We sell sprayers through farm dealers, and they keep asking for a crop-spraying drone for growers with small, steep or wet fields where a tractor can't go. Please design a 10 litre spraying multirotor. It lifts 10 kg of liquid, and take-off mass must stay within 25 kg, because above that the grower needs a different licence. I want 12 minutes in the air on the 44.4 V, 16 Ah pack our dealers already stock (152 x 210 x 86 mm, 4 kg). It should treat a strip at least 3 m wide and be able to empty the tank in three minutes.

One person drives it to the field in a small pickup, so folded it can't be more than 1.4 m wide, 0.8 m long and 0.65 m high. Folding and changing the battery have to work by hand, without tools. There must be one quick way to cut all power by hand from outside. It lives in spray mist, rain and dust and gets hosed down afterwards, so the electronics need to be kept dry and whatever holds the liquid has to stand farm chemicals.

We expect to sell about 2,000 a year. Aim for a build cost of around 2,300 euros with bought parts, so that dealers can ask about 5,500. We're a metal and plastics shop: we don't do carbon-fibre work, and we have no balancing machine, so anything that spins gets balanced by hand on the bench. Keep that work short.

**Design reasoning**

**What the brief asks of the airframe**

At 25 kg the drone weighs 245 N, or 61 N per rotor with four rotors. For control in gusts I want more than twice that, so each rotor unit is rated at 147 N. With 10 kg of liquid and a small reserve, the dry machine may weigh 14.4 kg, of which the battery takes 4. The pack holds 44.4 V x 16 Ah = 710 Wh.

**Decisions**

1. **Four large rotors, not six.** The motors stand on a 1,300 mm diagonal and turn 762 mm rotors, with 157 mm between discs. Six rotors on the same circle, with the same gap, could be only 493 mm across. Disc area would fall from 1.82 to 1.15 m², and hover power would rise by 26%. I allow 2,900 W for four, so 12 minutes take 580 Wh. Six would take about 730 Wh, more than the pack holds. The price is that a four-rotor drone can't fly on after losing a rotor. It would fall, so the flight controller is set to hold it inside a boundary that the pilot enters before each flight, and not to start the rotors without one, with people kept off the ground inside and just beyond it. How far beyond must be worked out from its speed and height; only where a road or path can't be cleared does the boundary move in and leave a strip unsprayed.

2. **Direct-drive motors.** Even if all of 2,900 W / 4 = 725 W reached the shaft at 2,800 rpm, the torque would be 2.5 N m. A bought 100 rpm/V motor set gives 0.095 N m per amp, so its rated 26 A covers that without a reducer. Two sealed 6901 bearings hold the shaft. The upper one takes the 147 N thrust, about a tenth of its static radial rating of 1.4 kN. The controller is potted into the cast cover under each motor, which keeps it dry and serves as its heat sink.

3. **Moulded folding blades.** Bought carbon blades work against the cost aim, and we can't make them. At 16,000 blades a year, two moulds in PA6-GF30 are justified. At 4,300 rpm a 65 g blade with its mass centre 168 mm out pulls 0.065 x 0.168 x 450² = 2.2 kN. The root therefore stays 27 mm wide and 9.6 mm thick past its pivot. About 168 mm² remains across the pivot hole, giving 13 MPa mean. Grooves and flutes core out the thick places so that they mould without voids. Blades are paired by weight, which shortens the bench balancing.

4. **Arms that wrap round the body.** Folded straight down, the outer arm would hang its motor 360 mm below the arm axis. That axis is 430 mm up, so the 92 mm motor would end 24 mm off the ground, close to the skids. Instead each arm swings 128.5 degrees in the level plane and parks its motor beside the next arm.

5. **A screwed sleeve locks the fold.** Full thrust puts 147 N x 0.36 m = 53 N m on the joint. On the hinge ears alone, about 36 mm apart, that is 1.5 kN per ear in nylon. So the outer half closes into a half shell, and a sleeve with a 6 mm pitch thread and a cone squeezes the two together. It opens by hand in just over six turns and stays on the arm. How much grip is left after creep and vibration has yet to be calculated and tested.

6. **Aluminium tube arms.** Carbon is ruled out by the shop. The inner arm is 40 x 37 mm 6061-T6, held by two clamps 70 mm apart between 1.5 mm plates. At the outer clamp the moment is 147 x 0.50 = 73.5 N m. The weakest section, at the cross hole beside that clamp, sees about 46 MPa nominal. The outer arm is 35 x 33 mm and sees 43 MPa where it leaves the hinge, and at most 54 MPa at the pin hole inside it. Yield is about 275 MPa, but the holes' edges see two to three times these figures, so their fatigue life must be worked out.

7. **Tank between the legs, battery on the tank.** The battery lies in a trough in the tank's top, low and near the centre. It is held by two straps and lifts over its end stops to slide out under the nose. The tank is HDPE for the chemicals. Rotational moulding suits 2,000 a year: the tool is cheap, and all 14 threaded inserts are moulded in blind, so only the two necks pierce the wall.

8. **A boom that folds upward.** Nozzles under the motors would stand only 0.92 m apart, in the middle of the wash. A boom from the landing gear puts the outer nozzles 1.78 m apart, just beyond the rotor discs. Rigid, it would be 1.81 m wide and miss the pickup limit. Each side therefore hinges 567 mm from the centre, and a pull pin locks it open or upright.

9. **Spray flow.** Four nozzles pass 1 l/min each at 3 bar. That is 4 l/min and 20 W of hydraulic power, from a bought 60 W, 5 l/min diaphragm pump.

10. **Power and leads.** Four controllers limited to 60 A can draw 240 A for seconds. Two 6 AWG leads run through a connector rated 120 A, 300 A peak, on a front leg. Pulling it cuts every drive. A heavy-copper board splits the current. Each arm's leads run inside its tubes, coiled to give the 100 mm that folding draws out.

11. **A closed body.** Sponge cord in the seam, rubber collars round the arms, boots round the leg sockets and closed grommets shut most ways in. The arm tubes at the hinges, bare when folded, and three 6 mm lead holes behind the nose are still open; their seals aren't in the model yet. Two 4 mm drains let out what gets in.

**How each family is made**

- Body shells: PC-ABS, injection moulded and painted. Their M3 screws hold by a dry nylon patch, since threadlocker can crack PC-ABS.
- Hinge halves, sleeves, tees, brackets, blades: PA6-GF30, injection moulded; pivot holes in the hinges are reamed after moulding.
- Motor mounts, covers, rotor bells, arm clamps, leg sockets: die-cast A380. They need draft; fits, threads and some holes are machined.
- Arms, legs, skids, cross tubes, booms: drawn tube, sawn, drilled in jigs and anodised.
- Centre plates and pump plate: laser-cut sheet; the pump plate's sides are folded down for stiffness.
- Deck and battery tray: routed phenolic laminate.
- Side posts, leg lugs and nozzle clamps: cut from extrusions.
- Rotor shafts, bearing carriers, hub and shaft spacers, mast bases and boom hinges: turned, the boom hinges also milled. Hub plates: stamped. Masts: sawn laminate tube.
- Nose and tail lens: injection moulded in ASA and PC. Arm collars, leg boots and skid caps: moulded EPDM. Skid sleeves: moulded foam.
- Distribution board: etched FR4.
- Bought: motor sets, bearings, controllers, avionics, battery, pump, nozzles, caps, hoses, connectors and fasteners.

**Assembly and service**

1. Fit captive nuts, distribution board and side posts to the bottom plate.
2. Build each arm from the motor inward, threading every piece over the leads before a bolt crosses its bore.
3. Lay the arms in their clamps, close the top plate, and add the leg sockets.
4. Fit the lower shell, legs, cross tubes and skids.
5. Hang the tank with tray and pump, then add the booms.
6. Connect the leads, fit deck and avionics, and close the canopy.
7. Fit the balanced propellers, battery and hoses.

For service, eight screws free the canopy. The clamp bolts run into captive nuts or the leg sockets, so they come out from above, as do the deck and the top plate's other screws; the plate then lifts off to free an arm.

**Check against the brief**

- 10 litres: the tank holds about 10.2 by estimate; to be measured.
- 25 kg at take-off: **missed with a full tank.** I estimate 16.0 kg dry, 1.6 over budget, so about 26.0 kg full. Within the limit it carries 9.0 litres. The whole 1.6 kg must come off, since 1.0 kg would leave no reserve for errors in my estimate. The rotor units' castings, the arm hinges and the tank weigh only about 3 kg together, so the other parts we make must give too; what each can lose before it gets too weak or too limp has to be worked out. With only 0.6 kg off, 9 litres would keep the same reserve: would that do for your growers?
- Lift: 588 N against 255 N at 26 kg, 2.3 times, on rated thrust; to be tested on a low battery.
- 12 minutes: 580 of 710 Wh at 2,900 W. The extra kilogram costs about 6% more power; to be flown.
- 3 m strip: 110-degree fans reach it geometrically, but downwash decides; to be tested.
- Tank empty in three minutes: 2.5 minutes at rated flow; to be tested at the nozzles.
- Folded size: met, at 1.25 m over the upright nozzles, 0.70 m long and 0.55 m high, against 1.4, 0.8 and 0.65 m.
- Folding and battery change by hand: met; sleeves, pull pins, straps and plugs need no tools.
- All power cut by hand from outside: met by the main plug when the rotors stand still; only the leads between battery and plug stay live. Reaching in between turning rotors isn't safe, so it needs a pull cord or another place.
- Dealer's pack: fits nominally, with 1.5 mm to the stops at each end. Tank shrinkage can take 2.6 of those 3 mm, so the stops need more play. Does the pack have a QS8 plug, and can it give 240 A?
- Rain, washing and chemicals: not shown. The missing seals come first, and the polyurethane hoses and PA6 pump need resistance data from their makers; then to be tested.
- Build cost: not costed; parts and work must be added up against 2,300 euros before release. Moulded blades and hinges, plain aluminium tube and the rotomoulded tank serve it.

Weak spots: the edge of the blade's pivot hole is stressed well above the mean, so first samples need an endurance spin and their holes gauged. Flutter of warm, damp nylon blades also needs testing up to full speed. Bells and propellers still take hand balancing, eight pieces a drone; whether that is short enough must be timed on samples.

The weight saving isn't yet in the model that follows. I won't release the drone until it takes off within 25 kg and test flights show that the boundary holds it.

design.py (build123d, millimetres) builds the pieces and their assembly, and ends with product, the parts list, where each made piece names the folder of its shop programs. Its other words: bodies: what moves as one, the first standing still; joins: how the copies of a body hold; joints: a tree, each at 0 in the pose drawn; stops: copies that meet at the end of a range; followers: pushed along until they touch; cables: drawn only; order: each copy with the way it comes from, and how far; show: about six seconds of the product at work; limbs: a latch, tab or flap that bends as part of its piece; carries: the load of its use; yearly: how many are made in a year; spec: the ratings, loads, sizes and flows of such a product; drives: what moves each axis; tools: tool points with their payload; balances: it walks, flies, swims or balances. Part 1 of 4:

FILE: design.py
"""Four-rotor 10 litre spraying drone with wrap-round folding arms and a folding spray boom. The nose points to -y."""

import functools
import math

from build123d import *


# ---------------------------------------------------------------- layout
DIAGONAL = 1300
ARM_Z = 430  # arm axes and the seam of the body, above the ground
ARMS = {"rear right": 45, "rear left": 135, "front left": 225, "front right": 315}
PROP_ANGLES = (40, -21, 45, -38)
SPIN = (1, -1, 1, -1)  # 1: anticlockwise from above
CLEAR = {3: 3.4, 4: 4.5, 5: 5.5}  # ISO 273 clearance holes

# ---------------------------------------------------------------- body, about the crossing of the arm axes
WALL, DRAFT, CORNER_R, RIM_R = 2, 3, 12, 5
ROOT_R = WALL / 2  # inside corners of the mast pads and screw wells
NOSE_Y, TAIL_Y, WAIST_X = -174, 180, 122
FACET = (93, 140)  # ends of the face that an arm leaves by
FACET_R = sum(FACET) / math.sqrt(2)
BODY_PLAN = [(62, NOSE_Y), (FACET[0], -FACET[1]), (FACET[1], -FACET[0]), (FACET[1], -56), (WAIST_X, -22),
             (WAIST_X, 22), (FACET[1], 56), FACET[::-1], FACET, (52, TAIL_Y)]
CROWN, CROWN_R, CREASE_R = 77, 290, 20
CROWN_FACETS = [(0, 0), (36, 2.5), (76, 8), (114, 18), (170, 38)]  # x, drop from the ridge
CHEEK = ((16, 96), (176, 10))  # x, z of the flat facet along each side of the canopy
FLOOR = 38
LIP_W, LIP_H, LIP_PLAY = 1, 2, 0.15
GASKET_H, GASKET_SQUEEZE = 1.5, 0.5  # sponge cord on the lip
TAB_W, TAB_T, TAB_INSERT_D, TAB_INSERT_L = 9, 2.6, 4, 3  # for the canopy's screws at nose and tail
COLLAR_SEAT_D = 46
MAST_AT, MAST_PAD_Z, MAST_PAD_D, MAST_PAD_H = (111, 95), 49, 26, 24
MAST_D, MAST_BORE, MAST_L, MAST_SEAT = 10, 8, 31, 2
MAST_BASE_D, MAST_BASE_H, MAST_STUD_L, MAST_WAY_D = 14, 10, 9, 7.5  # the antenna's plug passes the way
MAST_STUD_D, MAST_RELIEF = 10, (9, 1.5)  # M10 x 0.75
PILLARS = [(x, y) for x in (-35, 35) for y in (-122, 122)]
WELL_D = 10
MAIN_LEAD_D, MAIN_LEAD_Y = 8.5, 4.7  # 6 AWG
PORT_LEADS = [[(-MAIN_LEAD_Y, MAIN_LEAD_D), (MAIN_LEAD_Y, MAIN_LEAD_D)], [(-4.4, 2.5), (-0.5, 2.5), (3.65, 4)]]  # y and diameter, right and left
PORTS, PORT_D = [(90, 0), (-90, 0)], 24  # cable ports in the floor
DRAINS, DRAIN_D = [(0, -160), (0, 166)], 4  # at both ends of the floor
LEAD_TIE_Z = WALL + 2.6 - FLOOR  # just clear of the grommets
LEG_OPENING_X, LEG_OPENING = 116, (36, 34, 13)  # length, width and corner radius
PANEL_GRIP, BOOT_GRIP = 0.6, 0.8  # by which rubber is oversize in the floor, and undersize on a leg socket
NOSE_Z, NOSE_DEPTH = -16, 29
NOSE_BACK = [(51, -21), (58, -10), (58, 25), (52, 32)]
NOSE_FRONT = [(47, -17), (53, -8), (53, 10), (48, 16)]
NOSE_SCREWS = [(-17, 9), (17, 9)]  # an offset driver reaches them from above
NOSE_DRAIN = (20, 3)  # a notch in the rim under each lamp, for water that runs in behind the nose
LAMP_X, LAMP_D, LAMP_STUD_D, LAMP_STUD_L, LENS_D, CAMERA = 33, 18, 10, 11, 12, (19, 19, 12)
NOSE_WAYS, WAY_D = (-LAMP_X, 0, LAMP_X), 6
TAIL_Z, TAIL_LENS_R, TAIL_LENS_H, USB_X = -18, 15, 9, -32

PLATE_T, PLATE_GAP = 1.5, 45
LAMINATE_T = 2  # deck and battery tray
PLATE_PLAN = [(22, -140), (88, -134), (134, -88), (132, -58), (115, -22), (115, 22), (132, 58), (134, 88), (88, 134), (22, 140)]
HATCH = 120  # across the flats of the top plate's opening
END_WINDOW, SIDE_WINDOW = [(26, 82), (52, 111)], [(62, -19), (97, -19), (97, 19), (62, 19)]
CLINCH_HOLE_D = 4.2
CLAMP_RADII = (80, 150)
CLAMP_T, CLAMP_BOLT_Y, CLAMP_GAP = 7, 24, 0.6
CLAMP_SADDLE_W, CLAMP_SADDLE_D, CLAMP_ROOT_R = 14, 47, 1
SPACER_BORE, SPACER_D, SPACER_CHAMFER, SPACER_HOLE_D = 3.2, 6, 0.3, 6.2
ARM_SPACER_STEP = 11  # beside each clamp a bolt crosses the tube, in a spacer that takes its squeeze
ARM_SPACER_RADII = (CLAMP_RADII[0] + ARM_SPACER_STEP, CLAMP_RADII[1] - ARM_SPACER_STEP)
POST_L, POST_X, POST_SCREW_Y, CANOPY_SCREW_Z = 26, 106, 9, 9
BOARD_W, BOARD_CORNER, BOARD_T, BOARD_LIFT = 100, 20, 2, 8
BOARD_HOLES = [(x, y) for x in (-20, 20) for y in (-43, 43)]
ARM_PLUG_R, SMALL_PLUGS, FEED_PADS = 30, [(-40, 9), (-40, -9)], [(41, 10), (41, -10)]
XT90_PITCH, XT90_HOLE_D, XT30_PITCH = 11, 5.5, 5
STUD_BASE_H, STUD_L, TERMINAL_T, TERMINAL_END = 4, 9, 1.5, (23, 0, 5.3)  # M6
DECK_W, DECK_L, DECK_LIFT, DECK_SLOT_X = 128, 150, 8, 50
DECK_HOLES = [(x, y) for x in (-30, 30) for y in (-68, 68)]
MODULE_Y, SOCKET_PITCH = 46, 7
CONTROLLER, POWER_MODULE, RECEIVER = (72, 48, 18), (48, 30, 14), (44, 26, 12)

# ---------------------------------------------------------------- arms: x outward, y toward the side they fold to
INNER_D, INNER_BORE, INNER_L, INNER_START = 40, 37, 216, 70
OUTER_D, OUTER_BORE, OUTER_L, OUTER_START = 35, 33, 230, 350  # aluminium
JOINT_X = 290  # where the hinge halves meet; the sizes below count from it
PIVOT, PIVOT_D, EAR_R = (-9, 32), 6, 7
FOLD = 128.5  # where a motor meets the next arm
EAR_T, MOVING_EAR_T, EAR_OUTER, EAR_PLAY = 4, 4.8, 19.8, 0.35
SOCKET_D, SOCKET_L, FLANGE_D, FLANGES = 47, 40, 60, (-16, -2)
HINGE_BOLTS, HINGE_PAD_Z = (-34, -24), 25
SPIGOT_BORE = 33.4
SPIGOT_D, SPIGOT_L, JOINT_GAP = 40, 100, 0.4
PILOT_D, PILOT_L, PILOT_TAPER, PILOT_EDGE = 37.6, 3.4, 10, 7  # the wedge at the spigot's root
LOCK_D, LOCK_PITCH, LOCK_DEPTH, LOCK_PLAY, LOCK_FLAT = 52, 6, 1.5, 0.2, 2  # the sleeve's 60 degree stub thread
LOCK_FROM, LOCK_TO, LOCK_RELIEF, LOCK_TAKE_UP = 12, 35, (30, 39), 1.5
LOCK_RELIEF_D, LOCK_RUN_OUT = LOCK_D + 3 * LOCK_PLAY, 2  # a 45 degree chamfer into the relief leaves the thread a blunt end
CONE_START, CONE_END, CONE_D = 42, 48, 44.6
SHOULDER_T = 3.5  # the outer half's shoulders and half cone
SLEEVE_D, SLEEVE_NECK_D, SLEEVE_END, FLUTES, SLEEVE_TRAVEL = 58, 47, 70, 18, 37
ARM_PIN_X, ARM_PIN_D, ARM_PIN_L = 84, 4, 38  # both ends lie under the sleeve's way
BRACKET_T, BRACKET_W, BRACKET_X, BRACKET_ROOT_Y = 4.4, 24, -31.5, -8
DIMPLE_AT, KNOB_D, KNOB_BITE, KNOB_FLANK = (-10, 27), 5, 3, 55  # the catch for a folded arm, under its motor
BORE_DRAFT, LEAD_IN = 0.6, 0.5

# ---------------------------------------------------------------- rotor units, about the rotor axis at the arm's height
MOTOR_D, MOUNT_WALL, MOUNT_RIM_Z, MOUNT_TOP, MOUNT_CEILING = 92, 1.6, -7, 22, 19
NECK_D, NECK_END, NECK_BORE = 39.4, -110, OUTER_D + 0.1
TUBE_END = OUTER_START + OUTER_L - DIAGONAL / 2
PINCH_XS, PINCH_Y, PINCH_Z = (-102, -84), 23, 8
SLIT_W, SLIT_SAW_D, SLIT_SAW_AT = 1.5, 40, (-80, 35)
KEY_SCREW_X, KEY_SCREW_Z = -93, 21
COVER_Z, COVER_T, COVER_R, COVER_SCREW_R, COVER_EAR_T = -20.5, 1.5, 14, 40.5, 2.5
CARRIER_D, CARRIER_Z, CARRIER_SCREW_R, CARRIER_TOP = 50, 21, 20, 49.5
CARRIER_FLANGE_Z, CARRIER_SHOULDER_D, DECK_HOLE_D = 26, 35, 18
PHASE_HOLE_X, PHASE_HOLE_D = 34.5, 14  # the phase plug passes it
PHASE_PLUG_D, PHASE_PLUG_L, PHASE_PLUG_X, PHASE_PLUG_Z = 13, 12, 6, 8.5  # MT60
STATOR_D, STATOR_H, STATOR_BORE, STATOR_Z, SLOTS = 81, 20, 32, 28, 36
MAGNET_RING_D, MAGNETS, AIR_GAP = 88, 40, 0.4
MAGNET_SEAT_D = MAGNET_RING_D + 0.06
SHAFT_D, BEARING_D, BEARING_W, BEARING_LIP_D = 12, 24, 6, 21  # 6901 bearings
WAVE_WASHER, WAVE_WASHER_H = (19.4, 23.6, 0.3), 1.5  # bore, outside, sheet, and height as fitted; 2.5 free
BEARING_ZS = (CARRIER_Z + WAVE_WASHER_H, 42)
BEARING_GAP = BEARING_ZS[1] - BEARING_ZS[0] - BEARING_W
BEARING_SEAT_D = BEARING_D + 0.03  # the lower outer ring slides, and its wave washer preloads the pair
SHAFT_SPACER = (SHAFT_D + 0.1, 15, BEARING_GAP)
BELL_BORE, SHAFT_SEAT_D = 12.2, 12.16
SHAFT_HEAD_D, SHAFT_HEAD_H, SHAFT_DRAW = 16, 2, 0.8  # the shaft ends short, so that its screw clamps the inner rings
SHAFT_END_Z = BEARING_ZS[0] + SHAFT_DRAW
SHAFT_WASHER = (5.3, 15, 2)  # DIN 7349
BELL_Z, BELL_EAVE, BELL_TOP, BELL_HUB_Z, VENTS = 24, 52, 58, 50.5, 6
HUB_D, HUB_SPACER_H, HUB_PLATE_T, HUB_SCREW_R = 34, 12, 3, 12.5
BLADE_PIVOT_R, BLADE_ROOT_D, BLADE_WASHER_T = 42, 27, 1
BLADE_PLAY = 0.4  # end play, which the disc springs take up
BLADE_ROOT_T = HUB_SPACER_H - 2 * BLADE_WASHER_T - BLADE_PLAY
BLADE_ROOT_L, BLADE_RIM_LEAN = 14, 0.7  # the root keeps its width and thickness past the washers, then flows into the shank
BLADE_GROOVE_W, BLADE_GROOVE_R, BLADE_GROOVE_DRAFT = 1.8, 0.8, 1.5  # at the floor of grooves and flutes
BLADE_BOSS_D, BLADE_GROOVE_ARC, BLADE_WEB_T = 16, 225, 4  # a horseshoe groove in each face cores the root out behind its boss
BLADE_FLUTE_X, BLADE_FLUTE_L, BLADE_FLUTE_DEPTH = 7, 70, 6  # flutes core the shank out from below and leave four ribs
BLADE_FLUTES = [(7, 3, -1), (0, 5, 0.5), (-7, 6, 4.5)]  # start ahead of the pivot, degrees of forward sweep, degrees that the floor falls
BLADE_SPRING, BLADE_SPRING_SEAT = (6.2, 12.5, 0.35), (12.8, 0.8)  # two DIN 2093 C discs in series, each 0.8 high when free, sunk in the root
BLADE_SPRING_H = (BLADE_SPRING_SEAT[1] + BLADE_PLAY) / 2
BLADE_BOLT_L = 2 * HUB_PLATE_T + HUB_SPACER_H
BLADE_LAG, BLADE_LEAD = 125, 134  # where a blade meets the hub spacer
# from the pivot, chord, thickness, pitch, leading edge ahead of the pivot, rise
BLADE_ROWS = [(BLADE_ROOT_L, BLADE_ROOT_D, BLADE_ROOT_T, 0, BLADE_ROOT_D / 2, 0),
              (26, 28.5, 9.2, 4, 12.7, -0.8), (38, 37.5, 7.8, 10.5, 14.8, -1), (58, 55, 6.2, 19, 20, 0),
              (84, 63, 5.8, 20, 23, 0), (104, 63, 5.7, 18.5, 23, 0.2), (124, 61, 5.6, 17, 23, 0.5), (174, 55, 5.3, 14, 22, 1.5),
              (224, 47, 4.8, 12, 20, 2.5), (274, 38, 4.1, 10, 17, 3.5), (314, 30, 3.2, 9, 13, 4.5), (339, 19, 2.2, 8, 5, 5)]
# Thicker than a carbon blade and heavy in the nose, so that warm, damp nylon doesn't flutter at full speed
# share of the chord, and of the thickness at the root and from BLADE_SHANK outward
BLADE_FORM = [(0.03, 0.5, 0.54), (0.1, 0.85, 0.93), (0.2, 1, 1), (0.4, 1.1, 0.56), (0.7, 1, 0.1)]
BLADE_SHANK, TRAILING_EDGE = 84, 0.6
BLADE_CONE = 0.5  # the blade leans up from its root, so that its pull offsets the bending from its lift
ESC = (56, 40, 14)

# ---------------------------------------------------------------- landing gear; "along" counts up a leg from the skid's axis
TUBE_D, TUBE_BORE, BOOM_BORE, TUBE_FIT = 20, 18, 18.6, 20.1
SKID_X, SKID_L, LEG_Y, SPLAY, LEG_L = 248, 480, 70, 20, 383
FOAM_D, FOAM_L, FOAM_START, FOAM_HOLES = 54, 130, 100, (20, 110)
SKID_Z = FOAM_D / 2
SKID_CAP_D, SKID_CAP_WALL = 32, 4
TEE_D, TEE_RUN, TEE_BRANCH, TEE_FLOOR, TEE_BOLT, TEE_PAD = 26, 44, 42, 12.5, 29, 14.7
LEG_TOP = (ARM_Z - PLATE_GAP / 2 - PLATE_T - SKID_Z) / math.cos(math.radians(SPLAY))
LEG_TOP_X = SKID_X - LEG_TOP * math.sin(math.radians(SPLAY))
LEG_SOCKET_D, LEG_SOCKET_L, LEG_BOLT, LEG_FLANGE_T = 25, 32, 24, 5
# The socket's flange is bolted through both plates, at one corner by the arm clamp's bolt; its hole under the arm stays empty.
SHARED_BOLT = [(CLAMP_RADII[1] + side * CLAMP_BOLT_Y) / math.sqrt(2) for side in (1, -1)]
LEG_SCREW_XS, LEG_SCREW_Y, LEG_FLANGE_EDGE = (-24, SHARED_BOLT[0] - LEG_TOP_X), SHARED_BOLT[1] - LEG_Y, 4.5  # from the leg's top
LEG_SCREWS = [(x, side * LEG_SCREW_Y) for x in LEG_SCREW_XS for side in (-1, 1)]
CROSS_ALONG, LUG_ALONG, PLUG_ALONG, FILTER_ALONG = 149, 243, 303, 187
CROSS_L = 2 * (LEG_Y - TEE_FLOOR)
RING_D, RING_L, RING_SLIT, RING_EAR, RING_SCREW, RING_EAR_END = 24, 20, 2, 5.5, 15.5, 19.5
LUG_FOOT, LUG_FOOT_T, LUG_REACH = 13.5, 3.5, 20.5
LUG_SLOT_L = 7.5  # fore and aft, for the stray of the tank's inserts
LUG_KEY_SEAT, LUG_KEY_HOLE = 13, 3.1  # a screw keys each tank lug to its leg

# ---------------------------------------------------------------- tank, battery and pump
TANK_BOTTOM, TANK_BELT, TANK_TROUGH, TANK_TOP = 122, 208, 252, 270
TANK_WALL, TANK_R, TROUGH_X = 3, 12, 88
SWAGE_R, SWAGE_DEPTH = 16, 3
INSERT_FLATS, INSERT_HEAD, INSERT_DEPTH, INSERT_WAIST_D, INSERT_WAIST = 9, 2, 9, 7, (-4.5, -6.5)
INSERT_THREAD_END = 1.2 - INSERT_DEPTH
INSERT_SLOT_W, TRAY_SLOT_L, PUMP_SLOT_L = 6, 9, 8  # the distance of two inserts strays by 0.8 mm and 0.8 % as the tank shrinks
TANK_X = SKID_X - (TANK_BELT - SKID_Z) * math.tan(math.radians(SPLAY)) - (LUG_FOOT + INSERT_HEAD) / math.cos(math.radians(SPLAY))
# a point of each side at the belt, the way it faces, and how it leans in above and below
TANK_SIDES = [((0, -159), -90, 6, 31), ((TANK_X, -84), -45, 18, 38), ((TANK_X, 0), 0, SPLAY, 49), ((TANK_X, 105), 33, 8, 42), ((0, 275), 90, 6, 60)]
FILLER_Y, FILLER_D, OUTLET_Y, OUTLET_D = 208, 75, 40, 60  # S75 x 6 and S60 x 6 buttress necks
NECK_H, NECK_PITCH, NECK_THREAD_DEPTH, NECK_TURNS, NECK_LEAD_IN, NECK_PLAY = TANK_TOP - TANK_TROUGH, 6, 2.5, 1.5, 4, 0.25
CAP_WALL, CAP_SKIRT, SEAL_T, SEAL_SQUEEZE = 2.5, 18, 2.4, 0.8  # sponge seals, which a hand can squeeze by a third
STRAINER_RIM, BASKET_DEPTH, STRAINER_DEPTH = 1, 50, 30
CAP_GAP = SEAL_T - SEAL_SQUEEZE
VENT_D, VENT_H, OUTLET_PORT_D = 2, 3, 13.16  # G1/4 port
TRAY_Z = TANK_TROUGH + INSERT_HEAD
TRAY_PLAN = [(14, -142), (28, -100), (84, -94), (84, 151)]
BATTERY, BATTERY_Y = (152, 210, 86), 27
STOP_D, STOP_H, STOP_PLAY = 14, 10, 1.5  # buffers under the tray's screws stop the battery fore and aft
TRAY_SCREWS = [(x, BATTERY_Y + side * ((BATTERY[1] + STOP_D) / 2 + STOP_PLAY)) for x in (-60, 60) for side in (-1, 1)]
STRAP_W, STRAP_T, STRAP_YS = 25, 1.2, (-33, 87)
TRAY_SOCKET_Y, TRAY_SOCKET_SCREWS = -122, (-131, -113)
PUMP_PLATE, PUMP_FLANGE = (106, 164, 1.5), 10  # its sides are folded down, to keep it from ringing at the pump's speed
PUMP_PLATE_Y, PUMP_Y, PUMP_MOTOR_D = -86, -140, 44
PUMP_PLATE_Z = TANK_BOTTOM - INSERT_HEAD - PUMP_PLATE[2]
PUMP_PLATE_SCREWS = [(x, y) for x in (-40, 40) for y in (-90, -12)]
PUMP_WINDOW_Y = -50
PUMP_SCREWS = [(x, y) for x in (-22, 22) for y in (-22, 22)]
PUMP_PORT_X, ELBOW_H, ELBOW_REACH, OUTLET_BOSS_H = 36, 15.5, 23.5, 9
HOSE_Z = TANK_BOTTOM - NECK_H - CAP_GAP - OUTLET_BOSS_H - ELBOW_H
HOSE_D, BRANCH_HOSE_D, HOSE_IN, COLLET_BITE = 8, 6, 10, 0.4
METER_AT, METER_L = (-108, -62), 70

# ---------------------------------------------------------------- boom, outward from the cross tube's axis
BOOM_RISE, BOOM_INNER_L, BOOM_OUTER_L, BOOM_PIVOT = 6.5, 330, 308, 372
FERRULE_D, FERRULE_DEPTH, FERRULE_PIN, FERRULE_PIN_D = 26, 25, 12, 3
CLEVIS_SEAT = TEE_FLOOR + BOOM_INNER_L - BOOM_PIVOT
CLEVIS_END, CLEVIS_W, CLEVIS_SLOT_END, SLOT_R = 9, 20.4, -26, 3
TONGUE_W, TONGUE_H, TONGUE_TAIL, TONGUE_ROOT, TONGUE_SEAT, TONGUE_PLAY = 10, 18, -20, 16, 20, 0.1
BOOM_LOCK_D, BOOM_PIVOT_L = 5, 20  # the shoulder is short, so that its nut sets a drag on the tongue
BOOM_LOCK_X, BOOM_LOCK_Z = -(TONGUE_H + BOOM_LOCK_D + TONGUE_PLAY) / 2, -4.5  # the pin passes through the open tongue, and behind the tail of the upright one
NOZZLES, HOSE_TIES, HOSE_LAY = (197, 686), (75, 275, 465, 580), 50  # the hose lies so many degrees aft of straight below
NOZZLE_SEAT, NOZZLE_PORT_Z, NOZZLE_PORTS, NOZZLE_TIP_Z = -20, -28, (-40, 15), -82
NOZZLE_FOOT_W, SADDLE_W, SADDLE_H, NOZZLE_SCREW_XS, NOZZLE_SCREW_Z = 7, 18, 7.5, (-4, 4), -16
BAYONET_D, BAYONET_Z, BAYONET_REACH = 3.5, 4, 11  # the lugs that hold a nozzle cap


# ================================================================ drawing aids
def sin(angle):
    return math.sin(math.radians(angle))


def cos(angle):
    return math.cos(math.radians(angle))


def tan(angle):
    return math.tan(math.radians(angle))


X, Y, Z = Vector(1, 0, 0), Vector(0, 1, 0), Vector(0, 0, 1)
STANDING = (Align.CENTER, Align.CENTER, Align.MIN)


def both_sides(half):
    return [*half, *[(-x, y) for x, y in half[::-1] if x]]


def round_about(radius, count=4, first=45):
    return [(radius * cos(first + 360 * k / count), radius * sin(first + 360 * k / count)) for k in range(count)]


def outline(points, plane=Plane.XY, radius=0, inset=0):
    """A closed sketch through points, moved in by inset, with its corners rounded."""
    turn = sum(a[0] * b[1] - b[0] * a[1] for a, b in zip(points, [*points[1:], points[0]]))
    with BuildSketch(plane) as sketch:
        Polygon(*(points if turn > 0 else points[::-1]), align=None)
        if inset:
            offset(amount=-inset, kind=Kind.INTERSECTION)
        if radius:
            fillet(sketch.vertices(), radius)
    return sketch.sketch


def turned(points, mode=Mode.ADD):
    """Revolves (r, z) points about Z."""
    revolve(outline(points, Plane.XZ), Axis.Z, mode=mode)


def turned_x(points, side=0, mode=Mode.ADD):
    """Revolves (x, r) points about X: all round, or only on the side y > 0 (1) or y < 0 (-1)."""
    revolve(outline(points).rotate(Axis.X, -90 * side if side else 40), Axis.X, 180 if side else 360, mode=mode)


def boss(start, way, d, length, taper=0, mode=Mode.ADD):
    with BuildSketch(Plane(start, z_dir=way)) as sketch:
        Circle(d / 2)
    extrude(sketch.sketch, length, taper=taper, mode=mode)


def bore(start, way, d, length, taper=0):
    boss(start, way, d, length, taper, Mode.SUBTRACT)


def lead_in(mouth, inward, d):
    """The chamfer at the mouth of a bore."""
    bore(mouth, inward, d + 2 * LEAD_IN, 2 * LEAD_IN, taper=45)


def cross_hole(centre, way, d, length=120):
    bore(Vector(centre) - way * length / 2, way, d, length)


def holes(points, d):
    """Round holes in the sketch that is being drawn."""
    with Locations(*points):
        Circle(d / 2, mode=Mode.SUBTRACT)


def tube(d, inside, length, cross_holes=()):
    """A length of tube along X; cross_holes are (x, way, diameter)."""
    with BuildPart() as part:
        with BuildSketch(Plane.YZ):
            Circle(d / 2)
            Circle(inside / 2, mode=Mode.SUBTRACT)
        extrude(amount=length)
        for x, way, size in cross_holes:
            cross_hole((x, 0, 0), way, size)
    return part.part


# ================================================================ frames that pieces are placed in
BODY = Pos(0, 0, ARM_Z)
ARM_FRAMES = [BODY * Rot(0, 0, angle) for angle in ARMS.values()]
HINGES = [arm * Pos(JOINT_X, 0, 0) for arm in ARM_FRAMES]
MOTORS = [arm * Pos(DIAGONAL / 2, 0, 0) for arm in ARM_FRAMES]
ROTORS = [motor * Rot(0, 0, prop - angle) for motor, prop, angle in zip(MOTORS, PROP_ANGLES, ARMS.values())]
HUB_PLATE_ZS = (BELL_TOP, BELL_TOP + HUB_PLATE_T + HUB_SPACER_H)
BLADE_Z = HUB_PLATE_ZS[1] - (HUB_SPACER_H + BLADE_PLAY) / 2
BLADE_FRAMES = [[rotor * Rot(0, 0, turn) * Pos(BLADE_PIVOT_R, 0, BLADE_Z) for turn in (0, 180)] for rotor in ROTORS]
SIDES = {"right": Rot(0, 0, 0), "left": Rot(0, 0, 180)}
GEARS = [side * Pos(SKID_X, 0, SKID_Z) * Rot(0, -90 - SPLAY, 0) for side in SIDES.values()]  # x up the legs, z toward the tank
LEGS = [gear * Pos(0, y, 0) for gear in GEARS for y in (-LEG_Y, LEG_Y)]  # front right, rear right, rear left, front left
INBOARD = [Rot(0, 0, turn) for turn in (0, 180, 0, 180)]  # turns y toward the other leg of the pair
BOOMS = [gear * Pos(CROSS_ALONG, 0, 0) * Rot(0, 90 + SPLAY - BOOM_RISE, 0) for gear in GEARS]
BOOM_HINGES = [boom * Pos(BOOM_PIVOT, 0, 0) for boom in BOOMS]
NOZZLE_FRAMES = [boom * Pos(x, 0, 0) for boom in BOOMS for x in NOZZLES]
NOSE_SEAT = Pos(0, NOSE_Y - NOSE_Z * tan(DRAFT), NOSE_Z) * Rot(90 + DRAFT, 0, 0)  # on the lower shell: y up, z outward
TAIL_SEAT = Pos(0, TAIL_Y + TAIL_Z * tan(DRAFT), TAIL_Z) * Rot(0, 0, 180) * Rot(90 + DRAFT, 0, 0)
TABS = [Location(Plane((side * (a[0] + b[0]) / 2, (a[1] + b[1]) / 2), x_dir=(side * (b[1] - a[1]), a[0] - b[0]), z_dir=Z))
        for a, b in (BODY_PLAN[:2], BODY_PLAN[-2:]) for side in (1, -1)]  # on the seam, x outward
CANOPY_SCREWS = [seam * Pos(-CANOPY_SCREW_Z * tan(DRAFT), 0, CANOPY_SCREW_Z) * Rot(0, 90 - DRAFT, 0)
                 for seam in [*[side * Pos(WAIST_X, y) for side in SIDES.values() for y in (-POST_SCREW_Y, POST_SCREW_Y)], *TABS]]
TAB_INSERTS = [screw * Pos(0, 0, -WALL) for screw in CANOPY_SCREWS[-len(TABS):]]
FLIP = Rot(180, 0, 0)


def point(frame, x=0, y=0, z=0):
    return (frame * Pos(x, y, z)).position


def way(frame, direction):
    return point(frame, *direction) - frame.position


# ================================================================ body
def body_plan(inset=0, plane=Plane.XY):
    return outline(both_sides(BODY_PLAN), plane, CORNER_R - inset, inset)


@functools.cache
def canopy_skin(inset=0):
    """Drafted walls under a faceted roof that arches from nose to tail."""
    arch_axis = Axis((0, 0, CROWN - CROWN_R), X)
    section = [*[(x, CROWN - drop) for x, drop in CROWN_FACETS], (CROWN_FACETS[-1][0], -150)]
    with BuildPart() as skin:
        revolve(outline(both_sides(section), Plane.XZ, CREASE_R - inset, inset).rotate(arch_axis, -60), arch_axis, 120)
        extrude(outline(both_sides([*CHEEK, (CHEEK[1][0], -CROWN_R)]), Plane.XZ, inset=inset), CROWN_R, both=True, mode=Mode.INTERSECT)
        Box(2 * FACET[1] + 10, 2 * TAIL_Y + 20, 2 * CROWN + 10, mode=Mode.INTERSECT)
        cheeks = [face for face in skin.faces().filter_by(GeomType.PLANE) if face.normal_at().Z > 0.5]
        fillet([edge for face in cheeks for edge in face.edges() if edge.geom_type != GeomType.LINE], CORNER_R - inset)
        extrude(body_plan(inset), CROWN + 3, taper=DRAFT, mode=Mode.INTERSECT)
        roof_edges = [edge for face in skin.faces() if face.normal_at().Z > 0.5 for edge in face.edges()]
        fillet([edge for edge in roof_edges if roof_edges.count(edge) == 1], RIM_R - inset)
    return skin.part


@functools.cache
def shell_skin(inset=0):
    with BuildPart() as skin:
        extrude(body_plan(inset), FLOOR - inset, taper=DRAFT)
        fillet(skin.edges().group_by(Axis.Z)[-1], RIM_R - 1 - inset)
        mirror(about=Plane.XY, mode=Mode.REPLACE)
    return skin.part


def collar_seats():
    for angle in ARMS.values():
        outward = Vector(cos(angle), sin(angle), 0)
        cross_hole(outward * FACET_R, outward, COLLAR_SEAT_D, 12)


MAST_PADS = both_sides([MAST_AT])


def canopy_form(inset=0):
    """The skin with a level pad for each mast, blended into it."""
    with BuildPart() as pad:
        boss((0, 0, MAST_PAD_Z - inset), -Z, MAST_PAD_D - 2 * inset, MAST_PAD_H, taper=-DRAFT)
        fillet(pad.edges().sort_by(Axis.Z)[-1], ROOT_R + WALL - inset)
    with BuildPart() as form:
        add(canopy_skin(inset))
        with Locations(*MAST_PADS):
            add(pad.part)
        fillet(form.edges(Select.NEW), ROOT_R + inset)
    return form.part


def make_canopy(drilled=True):
    with BuildPart() as canopy:
        add(canopy_form())
        add(canopy_form(WALL), mode=Mode.SUBTRACT)
        for x, y in MAST_PADS:
            bore((x, y, MAST_PAD_Z), -Z, MAST_STUD_D + 0.4, WALL)
        extrude(body_plan(WALL - LIP_W - LIP_PLAY), LIP_H + GASKET_H - GASKET_SQUEEZE, taper=1, mode=Mode.SUBTRACT)  # rebate for lip and gasket
        collar_seats()
        for screw in CANOPY_SCREWS if drilled else ():
            cross_hole(screw.position, way(screw, Z), CLEAR[3], 10)
    return canopy.part


def leg_opening(more=0):
    length, width, radius = LEG_OPENING
    with BuildSketch() as sketch:
        RectangleRounded(length + 2 * more, width + 2 * more, radius + more)
    return sketch.sketch


def make_gasket(toward):
    """The length of cord between the two arm collars on that side; its round section is drawn square."""
    with BuildPart() as cords:
        extrude(Pos(0, 0, LIP_H - GASKET_SQUEEZE / 2) * (body_plan(WALL - LIP_W) - body_plan(WALL)), GASKET_H)
        collar_seats()
    return max(cords.solids(), key=lambda cord: cord.center().dot(toward))


LEG_OPENINGS = [(x, y) for x in (LEG_OPENING_X, -LEG_OPENING_X) for y in (-LEG_Y, LEG_Y)]
SHELL_DRILLINGS = [*[(NOSE_SEAT * Pos(x, y), CLEAR[3]) for x, y in NOSE_SCREWS], *[(NOSE_SEAT * Pos(x, 0), WAY_D) for x in NOSE_WAYS],
                   (TAIL_SEAT, WAY_D), (TAIL_SEAT * Pos(USB_X, 0), LAMP_STUD_D + 0.4), *[(insert, TAB_INSERT_D) for insert in TAB_INSERTS]]


def canopy_tab():
    """A rib up the wall, which stands on above the seam, just inside the canopy."""
    top = CANOPY_SCREW_Z + 4
    face = -WALL - top * tan(DRAFT)
    with BuildPart() as tab:
        extrude(outline([(-WALL, 0), (face, top), (face - TAB_T, top), (face - TAB_T - 0.5, 1 - FLOOR), (-WALL - 1.8, 1 - FLOOR), (-WALL - 0.6, -FLOOR * 0.85),
                         (-WALL / 2, 0)], Plane.XZ), TAB_W, both=True)
        extrude(outline(both_sides([(TAB_W / 2 + 0.6, -FLOOR), (TAB_W / 2, top)]), Plane.YZ), TAB_W, both=True, mode=Mode.INTERSECT)
    return tab.part


def make_lower_shell(drilled=True):
    well_top = -PLATE_GAP / 2 - PLATE_T
    with BuildPart() as shell:
        add(shell_skin())
        add(shell_skin(WALL), mode=Mode.SUBTRACT)
        extrude(body_plan(WALL - LIP_W) - body_plan(WALL), LIP_H)
        for tab in TABS:
            add(tab * canopy_tab())
        for x, y in PILLARS:  # screw wells that bear on the bottom plate
            boss((x, y, well_top), -Z, WELL_D + 2 * WALL, FLOOR + well_top - 1, taper=-DRAFT)
            bore((x, y, well_top - WALL), -Z, WELL_D, FLOOR + well_top, taper=-DRAFT)
            rims = shell.edges().filter_by(GeomType.CIRCLE).filter_by(lambda edge: math.dist(tuple(edge.arc_center)[:2], (x, y)) < 0.1)
            mouth, root, seat, top = rims.group_by(Axis.Z)
            fillet([*root, *seat], ROOT_R)
            fillet([*mouth, *top], ROOT_R + WALL)
            bore((x, y, well_top), -Z, CLEAR[3], WALL)
        for x, y in LEG_OPENINGS:
            extrude(Pos(x, y, -FLOOR) * leg_opening(), WALL + 1, mode=Mode.SUBTRACT)
        for x, y in PORTS:
            bore((x, y, -FLOOR), Z, PORT_D, WALL)
        for x, y in DRAINS:
            bore((x, y, -FLOOR), Z, DRAIN_D, WALL)
        collar_seats()
        for place, d in SHELL_DRILLINGS if drilled else ():
            cross_hole(place.position, way(place, Z), d, 10)
    return shell.part


@functools.cache
def nose_skin(inset=0):
    """A faceted block: each side leans in from the back outline to the front one."""
    back, front = both_sides(NOSE_BACK), both_sides(NOSE_FRONT)
    with BuildPart() as skin:
        Box(200, 200, NOSE_DEPTH - inset, align=STANDING)
        for a, b, c in zip(back, [*back[1:], back[0]], front):
            outward = (Vector(b) - Vector(a)).cross(Vector(*c, NOSE_DEPTH) - Vector(a))
            split(bisect_by=Plane(Vector(a), z_dir=outward).offset(-inset), keep=Keep.BOTTOM)
        fillet([edge for edge in skin.edges() if edge.center().Z > 1], 3.5 - inset)
    return skin.part


def nose_drains():
    width, depth = NOSE_DRAIN
    with BuildSketch(Plane.XZ) as notches:
        with GridLocations(2 * LAMP_X, 0, 2, 1):
            add(outline(both_sides([(width / 2 + depth, -depth), (width / 2 - depth, depth)]), radius=1))
    return notches.sketch


def make_nose():
    with BuildPart() as nose:
        add(nose_skin())
        add(nose_skin(WALL), mode=Mode.SUBTRACT)
        extrude(nose_drains(), WALL - NOSE_BACK[0][1], mode=Mode.SUBTRACT)
        for x, y in NOSE_SCREWS:
            boss((x, y, 0), Z, 5.8, NOSE_DEPTH - 1, taper=-BORE_DRAFT)
            bore((x, y, 0), Z, 2.45, 14, taper=0.5)
        for x in (-LAMP_X, LAMP_X):
            bore((x, 0, NOSE_DEPTH), -Z, LAMP_STUD_D + 0.4, WALL)
        bore((0, 0, NOSE_DEPTH), -Z, LENS_D + 0.3, WALL)
    return nose.part


def make_tail_lens():
    with BuildPart() as lens:
        with BuildSketch():
            RegularPolygon(TAIL_LENS_R, 6)
        extrude(amount=TAIL_LENS_H, taper=10)
        fillet([edge for edge in lens.edges() if edge.center().Z > 1], 2.5)
        offset(amount=-1.8, openings=lens.faces().sort_by(Axis.Z)[0])
    return lens.part


def on_arms(spots):
    return [tuple(point(Rot(0, 0, angle), x, y))[:2] for angle in ARMS.values() for x, y in spots]


SOCKET_SPACERS = [(side * (LEG_TOP_X + x), end * (LEG_Y - LEG_SCREW_Y)) for side in (1, -1) for end in (1, -1) for x in LEG_SCREW_XS]
SOCKET_SCREWS = [*SOCKET_SPACERS, *[(side * SHARED_BOLT[0], end * SHARED_BOLT[1]) for side in (1, -1) for end in (1, -1)]]
ARM_SPACERS = on_arms([(r, 0) for r in ARM_SPACER_RADII])
CLAMP_ENDS = on_arms([(r, y) for r in CLAMP_RADII for y in (-CLAMP_BOLT_Y, CLAMP_BOLT_Y)])
CLAMP_BOLTS = [*[(x, y) for x, y in CLAMP_ENDS if abs(x) < SHARED_BOLT[0] - 1], *ARM_SPACERS]
POST_SCREWS = [(x, y) for x in (POST_X, -POST_X) for y in (-POST_SCREW_Y, POST_SCREW_Y)]


def centre_plate():
    """What both plates share: the outline, the windows and the through bolts."""
    with BuildSketch() as plate:
        add(outline(both_sides(PLATE_PLAN), radius=8))
        with PolarLocations(0, 2):
            add(outline(both_sides(END_WINDOW), radius=6), mode=Mode.SUBTRACT)
        holes([*POST_SCREWS, *PILLARS, *SOCKET_SCREWS], CLEAR[3])
    return plate.sketch


def make_bottom_plate():
    with BuildPart() as plate:
        with BuildSketch():
            add(centre_plate())
            with PolarLocations(0, 2):
                add(outline(SIDE_WINDOW, radius=8), mode=Mode.SUBTRACT)
            holes(CLAMP_BOLTS, CLINCH_HOLE_D)
            holes(BOARD_HOLES, CLEAR[3])
            holes([(0, 0)], 80)
        extrude(amount=PLATE_T)
    return plate.part


def make_top_plate():
    with BuildPart() as plate:
        with BuildSketch():
            add(centre_plate())
            add(outline(round_about(HATCH / 2 / cos(22.5), 8, 22.5), radius=10), mode=Mode.SUBTRACT)
            holes([*CLAMP_BOLTS, *DECK_HOLES], CLEAR[3])
        extrude(amount=PLATE_T)
    return plate.part


def make_deck():
    with BuildPart() as deck:
        with BuildSketch():
            add(outline(both_sides([(36, -DECK_L / 2), (DECK_W / 2, -42), (DECK_W / 2, 42), (36, DECK_L / 2)]), radius=8))
            with GridLocations(2 * DECK_SLOT_X, 0, 2, 1):
                SlotOverall(76, 16, rotation=90, mode=Mode.SUBTRACT)
            holes(DECK_HOLES, CLEAR[3])
        extrude(amount=LAMINATE_T)
    return deck.part


def make_arm_clamp(drilled=True):
    """Half of a split block with a wide saddle; a pair stands CLAMP_GAP apart, so that its bolts squeeze the tube."""
    parting, height = Plane.XY.offset(CLAMP_GAP / 2), (PLATE_GAP - CLAMP_GAP) / 2
    with BuildPart() as clamp:
        with BuildSketch(Plane.YZ):
            Circle(CLAMP_SADDLE_D / 2)
        extrude(amount=CLAMP_SADDLE_W, both=True)
        with BuildSketch(parting):
            Rectangle(CLAMP_SADDLE_W, 2 * CLAMP_BOLT_Y)
        extrude(amount=height, taper=1, mode=Mode.INTERSECT)
        with BuildSketch(parting):
            RectangleRounded(CLAMP_T, 2 * CLAMP_BOLT_Y + CLAMP_T, 2.5)
        extrude(amount=height, taper=1)
        fillet(clamp.edges(Select.NEW).filter_by(GeomType.ELLIPSE), CLAMP_ROOT_R)
        cross_hole((0, 0, 0), X, INNER_D)
        for y in (-CLAMP_BOLT_Y, CLAMP_BOLT_Y) if drilled else ():
            cross_hole((0, y, 0), Z, CLEAR[3])
    return clamp.part


def post_section():
    face, top, inner = WAIST_X - WALL, PLATE_GAP / 2, POST_X - 5
    half = [(face, 0), (face - top * tan(DRAFT), top), (inner, top), (inner, top - 5), (face - 6, top - 5)]
    return outline([*half, *[(x, -z) for x, z in half[:0:-1]]], radius=1)


def make_side_post():
    with BuildPart() as post:
        extrude(Plane.XZ * post_section(), POST_L / 2, both=True)
        for y in (-POST_SCREW_Y, POST_SCREW_Y):
            cross_hole((POST_X, y, 0), Z, 3)
        for screw in CANOPY_SCREWS[:2]:
            bore(screw.position, -way(screw, Z), 3, 10)
    return post.part


def make_arm_collar():
    inside, grip, seat = -WALL - 1.3, INNER_D / 2 - 0.3, COLLAR_SEAT_D / 2 + 0.3  # squeezed by a sixth between tube and shells
    with BuildPart() as collar:
        turned([(grip, inside - 2), (seat + 2, inside - 2), (seat + 2, inside), (seat, inside), (seat, 0),
                (seat + 3, 0), (seat + 3, 2), (seat - 1, 6), (grip, 6)])
    return collar.part


def make_mast_base():
    with BuildPart() as base:
        Cylinder(MAST_BASE_D / 2, MAST_BASE_H, align=STANDING)
        boss((0, 0, 0), -Z, MAST_STUD_D, MAST_STUD_L)
        ends = base.edges().filter_by(GeomType.CIRCLE).sort_by(Axis.Z)
        chamfer([ends[0], ends[-1]], 0.5)
        root, width = MAST_RELIEF[0] / 2, MAST_RELIEF[1]
        turned([(root, 0), (root + 1, 0), (root + 1, -width), (root, -width)], Mode.SUBTRACT)
        bore((0, 0, MAST_SEAT), Z, MAST_D + 0.1, MAST_BASE_H)
        cross_hole((0, 0, 0), Z, MAST_WAY_D)
    return base.part


def make_mast():
    return tube(MAST_D, MAST_BORE, MAST_L)


def board_outline():
    half = BOARD_W / 2
    return both_sides([(half - BOARD_CORNER, -half), (half, BOARD_CORNER - half), (half, half - BOARD_CORNER), (half - BOARD_CORNER, half)])


def make_distribution_board():
    with BuildPart() as board:
        with BuildSketch():
            add(outline(board_outline()))
            holes(BOARD_HOLES, 3.2)
            holes(FEED_PADS, 6.4)
            holes(on_arms([(ARM_PLUG_R, pole * XT90_PITCH / 2) for pole in (-1, 1)]), XT90_HOLE_D)
            holes([(x, y + pole * XT30_PITCH / 2) for x, y in SMALL_PLUGS for pole in (-1, 1)], 2.7)
        extrude(amount=BOARD_T)
    return board.part


# ================================================================ arms
INNER_ARM_HOLES = [*[(r - INNER_START, Z, SPACER_HOLE_D) for r in ARM_SPACER_RADII],
                   *[(JOINT_X + bolt - INNER_START, Z, CLEAR[3]) for bolt in HINGE_BOLTS]]
OUTER_ARM_HOLES = [(JOINT_X + ARM_PIN_X - OUTER_START, Z, ARM_PIN_D), (OUTER_L + KEY_SCREW_X - TUBE_END, Z, CLEAR[3])]


def make_inner_arm():
    return tube(INNER_D, INNER_BORE, INNER_L, INNER_ARM_HOLES)


def make_outer_arm():
    return tube(OUTER_D, OUTER_BORE, OUTER_L, OUTER_ARM_HOLES)


def hinge_ears(plan, outer, thickness):
    """Two drafted ears round the pivot, their outer faces at z = +-outer."""
    root, tip = (PIVOT[1] - 5) * tan(BORE_DRAFT), -8 * tan(BORE_DRAFT)
    section = [(5, outer + root), (PIVOT[1] + 8, outer + tip), (PIVOT[1] + 8, outer - thickness - tip), (5, outer - thickness - root)]
    with BuildPart() as ears:
        with BuildSketch() as sketch:
            add(outline(plan))
            fillet(sketch.vertices().group_by(Axis.Y)[-1], EAR_R - 0.5)
        extrude(amount=outer + 1)
        extrude(outline(section, Plane.YZ), 40, both=True, mode=Mode.INTERSECT)
        mirror(about=Plane.XY)
    return ears.part


def lock_thread(root, crest, first, turns):
    """The turns of a right-hand thread groove about Z, from radius root to radius crest."""
    wide = LOCK_FLAT / 2 + abs(crest - root) * tan(30)
    with BuildPart() as groove:
        with BuildLine():
            helix = Helix(LOCK_PITCH, LOCK_PITCH, root)
        sweep(outline([(root, -LOCK_FLAT / 2), (crest, -wide), (crest, wide), (root, LOCK_FLAT / 2)], Plane.XZ), helix, is_frenet=True)
    return [Pos(0, 0, first + k * LOCK_PITCH) * Rot(0, 0, 90) * groove.part for k in range(turns)]

def make_inner_hinge(drilled=True):
    """The socket on the inner arm, with a threaded half shell that the outer half closes into."""
    px, py = PIVOT
    seat, r, rim = INNER_START + INNER_L - JOINT_X, SOCKET_D / 2, FLANGE_D / 2
    between = EAR_OUTER - EAR_T - 0.4
    with BuildPart() as hinge:
        turned_x([(-SOCKET_L, 0), (-SOCKET_L, r - 1), (1 - SOCKET_L, r), (-1, r), (-1, 0)])
        for x in FLANGES:
            turned_x([(x - 2.4, 0), (x - 1.4, rim), (x + 1.4, rim), (x + 2.4, 0)])
        with BuildSketch(Plane.YZ.offset(-SOCKET_L / 2)):  # room for the outer half's ears
            add(outline([(10, -between), (rim + 1, -between - 0.3), (rim + 1, between + 0.3), (10, between)]))
            Circle(r + 0.2, mode=Mode.SUBTRACT)
        extrude(amount=SOCKET_L, mode=Mode.SUBTRACT)
        add(hinge_ears([(-21, 8), (-1, 8), (px + EAR_R, py + EAR_R), (px - EAR_R, py + EAR_R)], EAR_OUTER, EAR_T))
        shell, root = SPIGOT_D / 2 + 0.1, LOCK_D / 2 - LOCK_DEPTH
        turned_x([(-2, shell), (-2, root - 0.3), (CONE_START, root - 0.3), (CONE_END, CONE_D / 2), (CONE_END, shell)], side=-1)
        turned_x([(LOCK_FROM - 3, shell + 1), (LOCK_FROM - 2, LOCK_D / 2), (LOCK_TO - 1, LOCK_D / 2), (LOCK_TO + 1, shell + 1)], side=-1)
        for turn in lock_thread(root - LOCK_PLAY, LOCK_D / 2 + 0.3, LOCK_FROM - LOCK_PITCH / 2, 5):
            add(Rot(0, 90, 0) * turn, mode=Mode.SUBTRACT)
        pad = [(1.5 - SOCKET_L, 0), (2 - SOCKET_L, 5), (FLANGES[0], 5), (FLANGES[0], -5), (2 - SOCKET_L, -5)]
        extrude(outline(pad), HINGE_PAD_Z, both=True)
        bore((seat, 0, 0), -X, INNER_D + 0.1, SOCKET_L, taper=-BORE_DRAFT)
        lead_in((-SOCKET_L, 0, 0), X, INNER_D + 0.1 + 2 * (SOCKET_L + seat) * tan(BORE_DRAFT))
        bore((JOINT_GAP, 0, 0), -X, PILOT_D, JOINT_GAP - seat, taper=PILOT_TAPER)
        if drilled:
            cross_hole((px, py, 0), Z, PIVOT_D + 0.05)
            for x in HINGE_BOLTS:
                cross_hole((x, 0, 0), Z, CLEAR[3])
    return hinge.part


def hinge_shoulders():
    """Two ribs that the half shell's edges bear on, so that it can't twist round the spigot, and the other half of its cone."""
    foot, land, ring = SPIGOT_D / 2 - 1, LOCK_D / 2 - LOCK_DEPTH - 0.3, CONE_END - SHOULDER_T
    with BuildPart() as shoulders:
        turned_x([(LOCK_FROM, foot), (LOCK_FROM + 0.5, land), (CONE_START, land), (CONE_END, CONE_D / 2), (CONE_END + 0.5, foot)], side=1)
        extrude(outline([(0, SHOULDER_T), (ring, SHOULDER_T), (ring + 1, LOCK_D), (0, LOCK_D)], radius=1.5), LOCK_D, both=True, mode=Mode.SUBTRACT)
    return shoulders.part


def make_outer_hinge(drilled=True):
    """The pilot at its root wedges into the inner half; with the sleeve's cone it takes the thrust off the pin."""
    px, py = PIVOT
    r, back, outer = SPIGOT_D / 2, LOCK_FROM - LOCK_TAKE_UP, EAR_OUTER - EAR_T - EAR_PLAY
    with BuildPart() as hinge:
        boss((JOINT_GAP, 0, 0), -X, PILOT_D, PILOT_L, taper=PILOT_TAPER)
        split(bisect_by=Plane((JOINT_GAP, PILOT_EDGE, 0), z_dir=(-0.2, 1, 0)), keep=Keep.BOTTOM)  # the rest couldn't swing out
        turned_x([(JOINT_GAP, 0), (JOINT_GAP, r), (SPIGOT_L - 0.6, r), (SPIGOT_L, r - 0.6), (SPIGOT_L, 0)])
        plan = [(JOINT_GAP, 10), (back, 10), (back - 0.5, 28), (px + 5, py + EAR_R), (px - EAR_R + 0.4, py + EAR_R),
                (px - EAR_R, py - 3), (px - 3, py - EAR_R), (JOINT_GAP, py - EAR_R - 2)]
        add(hinge_ears(plan, outer, MOVING_EAR_T))
        for web in ([(JOINT_GAP + 0.1, 10), (3.3, 10), (2.8, 27.5), (JOINT_GAP - 0.2, 27.5)], [(back - 3.2, 10), (back - 0.2, 10), (back - 0.7, 27.5), (back - 2.8, 27.5)]):
            extrude(outline(web), outer - 1, both=True)  # two webs close the ears into a box
        add(hinge_shoulders())
        bore((-PILOT_L, 0, 0), X, SPIGOT_BORE, OUTER_START - JOINT_X + PILOT_L, taper=BORE_DRAFT)
        bore((OUTER_START - JOINT_X, 0, 0), X, OUTER_D + 0.1, SPIGOT_L / 2, taper=-BORE_DRAFT)
        if drilled:
            cross_hole((px, py, 0), Z, PIVOT_D + 0.1)
            cross_hole((ARM_PIN_X, 0, 0), Z, ARM_PIN_D)
    return hinge.part


LOCK_BORE = LOCK_D / 2 - LOCK_DEPTH + LOCK_PLAY
CONE_SLOPE = (LOCK_D / 2 - LOCK_DEPTH - 0.3 - CONE_D / 2) / (CONE_END - CONE_START)
SLEEVE_THROAT = (SPIGOT_D / 2 + 0.15, CONE_END + (CONE_D / 2 - SPIGOT_D / 2 - 0.15) / CONE_SLOPE)


def make_lock_sleeve(threaded=True):
    """Rides on the outer half and screws over the half shell; its cone squeezes the two together."""
    r, neck, major = SLEEVE_D / 2, SLEEVE_NECK_D / 2, LOCK_D / 2 + LOCK_PLAY
    with BuildPart() as sleeve:
        turned([(LOCK_BORE + 1.2, LOCK_FROM), (r, LOCK_FROM), (r - 0.5, CONE_START + 2), (neck + 0.3, CONE_END + 6), (neck, SLEEVE_END - 1),
                (neck - 1, SLEEVE_END), (SLEEVE_THROAT[0] + 0.2, SLEEVE_END), SLEEVE_THROAT,
                (LOCK_BORE - 0.1, CONE_END - (LOCK_BORE - 0.1 - CONE_D / 2) / CONE_SLOPE), (LOCK_BORE + 0.2, LOCK_FROM + 1)])
        if threaded:  # chased after moulding, into a relief
            bore((0, 0, LOCK_RELIEF[0]), Z, LOCK_RELIEF_D, LOCK_RELIEF[1] - LOCK_RELIEF[0])
            bore((0, 0, LOCK_RELIEF[0]), -Z, LOCK_RELIEF_D, LOCK_RUN_OUT, taper=45)
            for turn in lock_thread(major, LOCK_BORE - 0.4, LOCK_FROM - LOCK_PITCH, 5):
                add(turn, mode=Mode.SUBTRACT)
        for x, y in round_about(r + 2.2, FLUTES):
            bore((x, y, LOCK_FROM + 5), Z, 6, SLEEVE_END / 2, taper=-0.8)
    return sleeve.part


FOLDED_MOTOR = HINGES[0] * Pos(*PIVOT) * Rot(0, 0, FOLD) * Pos(DIAGONAL / 2 - JOINT_X - PIVOT[0], -PIVOT[1])
BRACKET_TIP = tuple(point(HINGES[1].inverse() * FOLDED_MOTOR, *DIMPLE_AT))[:2]
KNOB_H = HINGE_PAD_Z + COVER_Z + KNOB_BITE
BRACKET_BEND = Z.cross(Vector(BRACKET_TIP) - Vector(BRACKET_X, BRACKET_ROOT_Y)).normalized()


def make_transport_bracket():
    """An L under the hinge. The neighbour's folded motor bends it down, and its knob snaps into the cover's dimple; 30 N pull it off."""
    (x, y), half = BRACKET_TIP, BRACKET_W / 2
    plan = [(BRACKET_X - half, 7), (BRACKET_X + half, 7), (BRACKET_X + half, -28), (x + 14, y + 3), (x + 6, y - 14), (BRACKET_X - half, -42)]
    with BuildPart() as bracket:
        extrude(outline(plan, Plane.XY.offset(-BRACKET_T), 5), BRACKET_T, taper=2)
        boss((x, y, KNOB_H), -Z, KNOB_D, KNOB_H, taper=KNOB_FLANK - 90)
        fillet(bracket.edges().sort_by(Axis.Z)[-1], 1)
        bore((x, y, -BRACKET_T), Z, 11, BRACKET_T + KNOB_H - KNOB_BITE, taper=25)
        for bolt in HINGE_BOLTS:
            cross_hole((bolt, 0, 0), Z, CLEAR[3])
    return bracket.part


# ================================================================ rotor units
NECK_CORE = [(NECK_END, 0), (NECK_END, OUTER_D / 2 - 0.3), (-36, OUTER_D / 2 - 1.2), (-36, 0)]


def mount_room():
    """The cup's hollow, between four ribs for the cover's screws."""
    r = MOTOR_D / 2 - MOUNT_WALL
    with BuildPart() as room:
        turned([(0, COVER_Z - 1), (MOTOR_D / 2 + 0.3, COVER_Z - 1), (MOTOR_D / 2, MOUNT_RIM_Z), (r, MOUNT_RIM_Z), (r - 0.6, MOUNT_CEILING), (0, MOUNT_CEILING)])
        with BuildSketch(Plane.XY.offset(MOUNT_RIM_Z)):
            with PolarLocations(COVER_SCREW_R + 5, 4, 45):
                SlotCenterToCenter(10, 6.4)
        extrude(amount=MOUNT_TOP - MOUNT_RIM_Z, taper=-1.2, mode=Mode.SUBTRACT)
        fillet([edge for edge in room.edges() if edge.bounding_box().size.Z > 20 and edge.center().length > r - 1], 1.5)
        fillet(room.edges().group_by(Axis.Z)[-1], 1)
    return room.part


def make_motor_mount(machined=True):
    r = MOTOR_D / 2
    with BuildPart() as mount:
        turned([(0, MOUNT_RIM_Z), (r - 0.2, MOUNT_RIM_Z), (r, 0), (r - 0.4, MOUNT_TOP - 1), (r - 1.4, MOUNT_TOP), (0, MOUNT_TOP)])
        turned_x([(NECK_END, 0), (NECK_END, NECK_D / 2), (-30, NECK_D / 2), (-30, 0)])
        with BuildSketch():
            with Locations(*[(x, PINCH_Y - 4) for x in PINCH_XS]):
                SlotCenterToCenter(8, 8.5, rotation=90)
        extrude(amount=PINCH_Z, both=True, taper=2)
        boss((KEY_SCREW_X, 0, KEY_SCREW_Z), -Z, 8, 4, taper=-10)
        with BuildSketch(Plane.YZ.offset(r + 0.1)):  # gate pad
            RectangleRounded(10, 6, 1)
        extrude(amount=-1.5, taper=-10)
        add(mount_room(), mode=Mode.SUBTRACT)
        turned_x(NECK_CORE, mode=Mode.SUBTRACT)
        bore((0, 0, MOUNT_TOP), -Z, DECK_HOLE_D, 5, taper=3)
        bore((PHASE_HOLE_X, 0, MOUNT_TOP), -Z, PHASE_HOLE_D, 5, taper=3)
        if machined:
            bore((0, 0, CARRIER_Z), Z, CARRIER_D + 0.05, 2)
            bore((TUBE_END, 0, 0), -X, NECK_BORE, TUBE_END - NECK_END)
            lead_in((NECK_END, 0, 0), X, NECK_BORE)
            with BuildSketch():
                with Locations((SLIT_SAW_AT[0] - SLIT_SAW_D / 2, SLIT_SAW_AT[1])):
                    SlotCenterToCenter(SLIT_SAW_D, SLIT_SAW_D)
            extrude(amount=SLIT_W / 2, both=True, mode=Mode.SUBTRACT)
            for x in PINCH_XS:
                bore((x, PINCH_Y, 0), Z, CLEAR[4], PINCH_Z)
                bore((x, PINCH_Y, 0), -Z, 4, PINCH_Z)
            bore((KEY_SCREW_X, 0, 0), Z, 3, MOUNT_TOP)
            for x, y in round_about(CARRIER_SCREW_R):
                cross_hole((x, y, MOUNT_TOP), Z, CLEAR[3], 12)
            for x, y in round_about(COVER_SCREW_R):
                bore((x, y, MOUNT_RIM_Z), Z, 3, 7.5)
                bore((x, y, MOUNT_RIM_Z), Z, 2.5, 9)
    return mount.part


def cover_channel_d(inset=0):
    return NECK_D - 0.4 - 3 * inset


def cover_skin(inset=0):
    """A dish with rounded sides, a channel that carries on the neck, a pocket for each screw, and the transport bracket's dimple."""
    r, z = MOTOR_D / 2 - 0.3 - inset, COVER_Z + inset
    with BuildPart() as skin:
        with BuildSketch(Plane.XZ) as section:
            Polygon((0, MOUNT_RIM_Z), (0, z), (r - 1.5, z), (r, MOUNT_RIM_Z), align=None)
            fillet(section.vertices().group_by(Axis.Y)[0].sort_by(Axis.X)[-1], COVER_R - inset)
        revolve(axis=Axis.Z)
        with BuildSketch(Plane.XY.offset(MOUNT_RIM_Z - COVER_EAR_T * (not inset))):
            with PolarLocations(COVER_SCREW_R + 5, 4, 45):
                SlotCenterToCenter(10, 6.6 + 2 * inset)
        extrude(amount=COVER_Z, taper=-3, mode=Mode.SUBTRACT)
        neck = cover_channel_d(inset) / 2
        turned_x([(-MOTOR_D / 2, 0), (-MOTOR_D / 2, neck), (-25, neck), (-25, 0)])
        boss((0, 0, MOUNT_RIM_Z), -Z, MOTOR_D - 0.4, -COVER_Z, taper=1, mode=Mode.INTERSECT)
        bore((*DIMPLE_AT, z + KNOB_BITE), -Z, KNOB_D + 0.1 + inset, KNOB_BITE + 1, taper=KNOB_FLANK - 90)
    return skin.part


def make_mount_cover():
    with BuildPart() as cover:
        add(cover_skin())
        add(cover_skin(COVER_T), mode=Mode.SUBTRACT)
        for x, y in round_about(COVER_SCREW_R):
            bore((x, y, MOUNT_RIM_Z), -Z, CLEAR[3], COVER_EAR_T, taper=-3)
    return cover.part
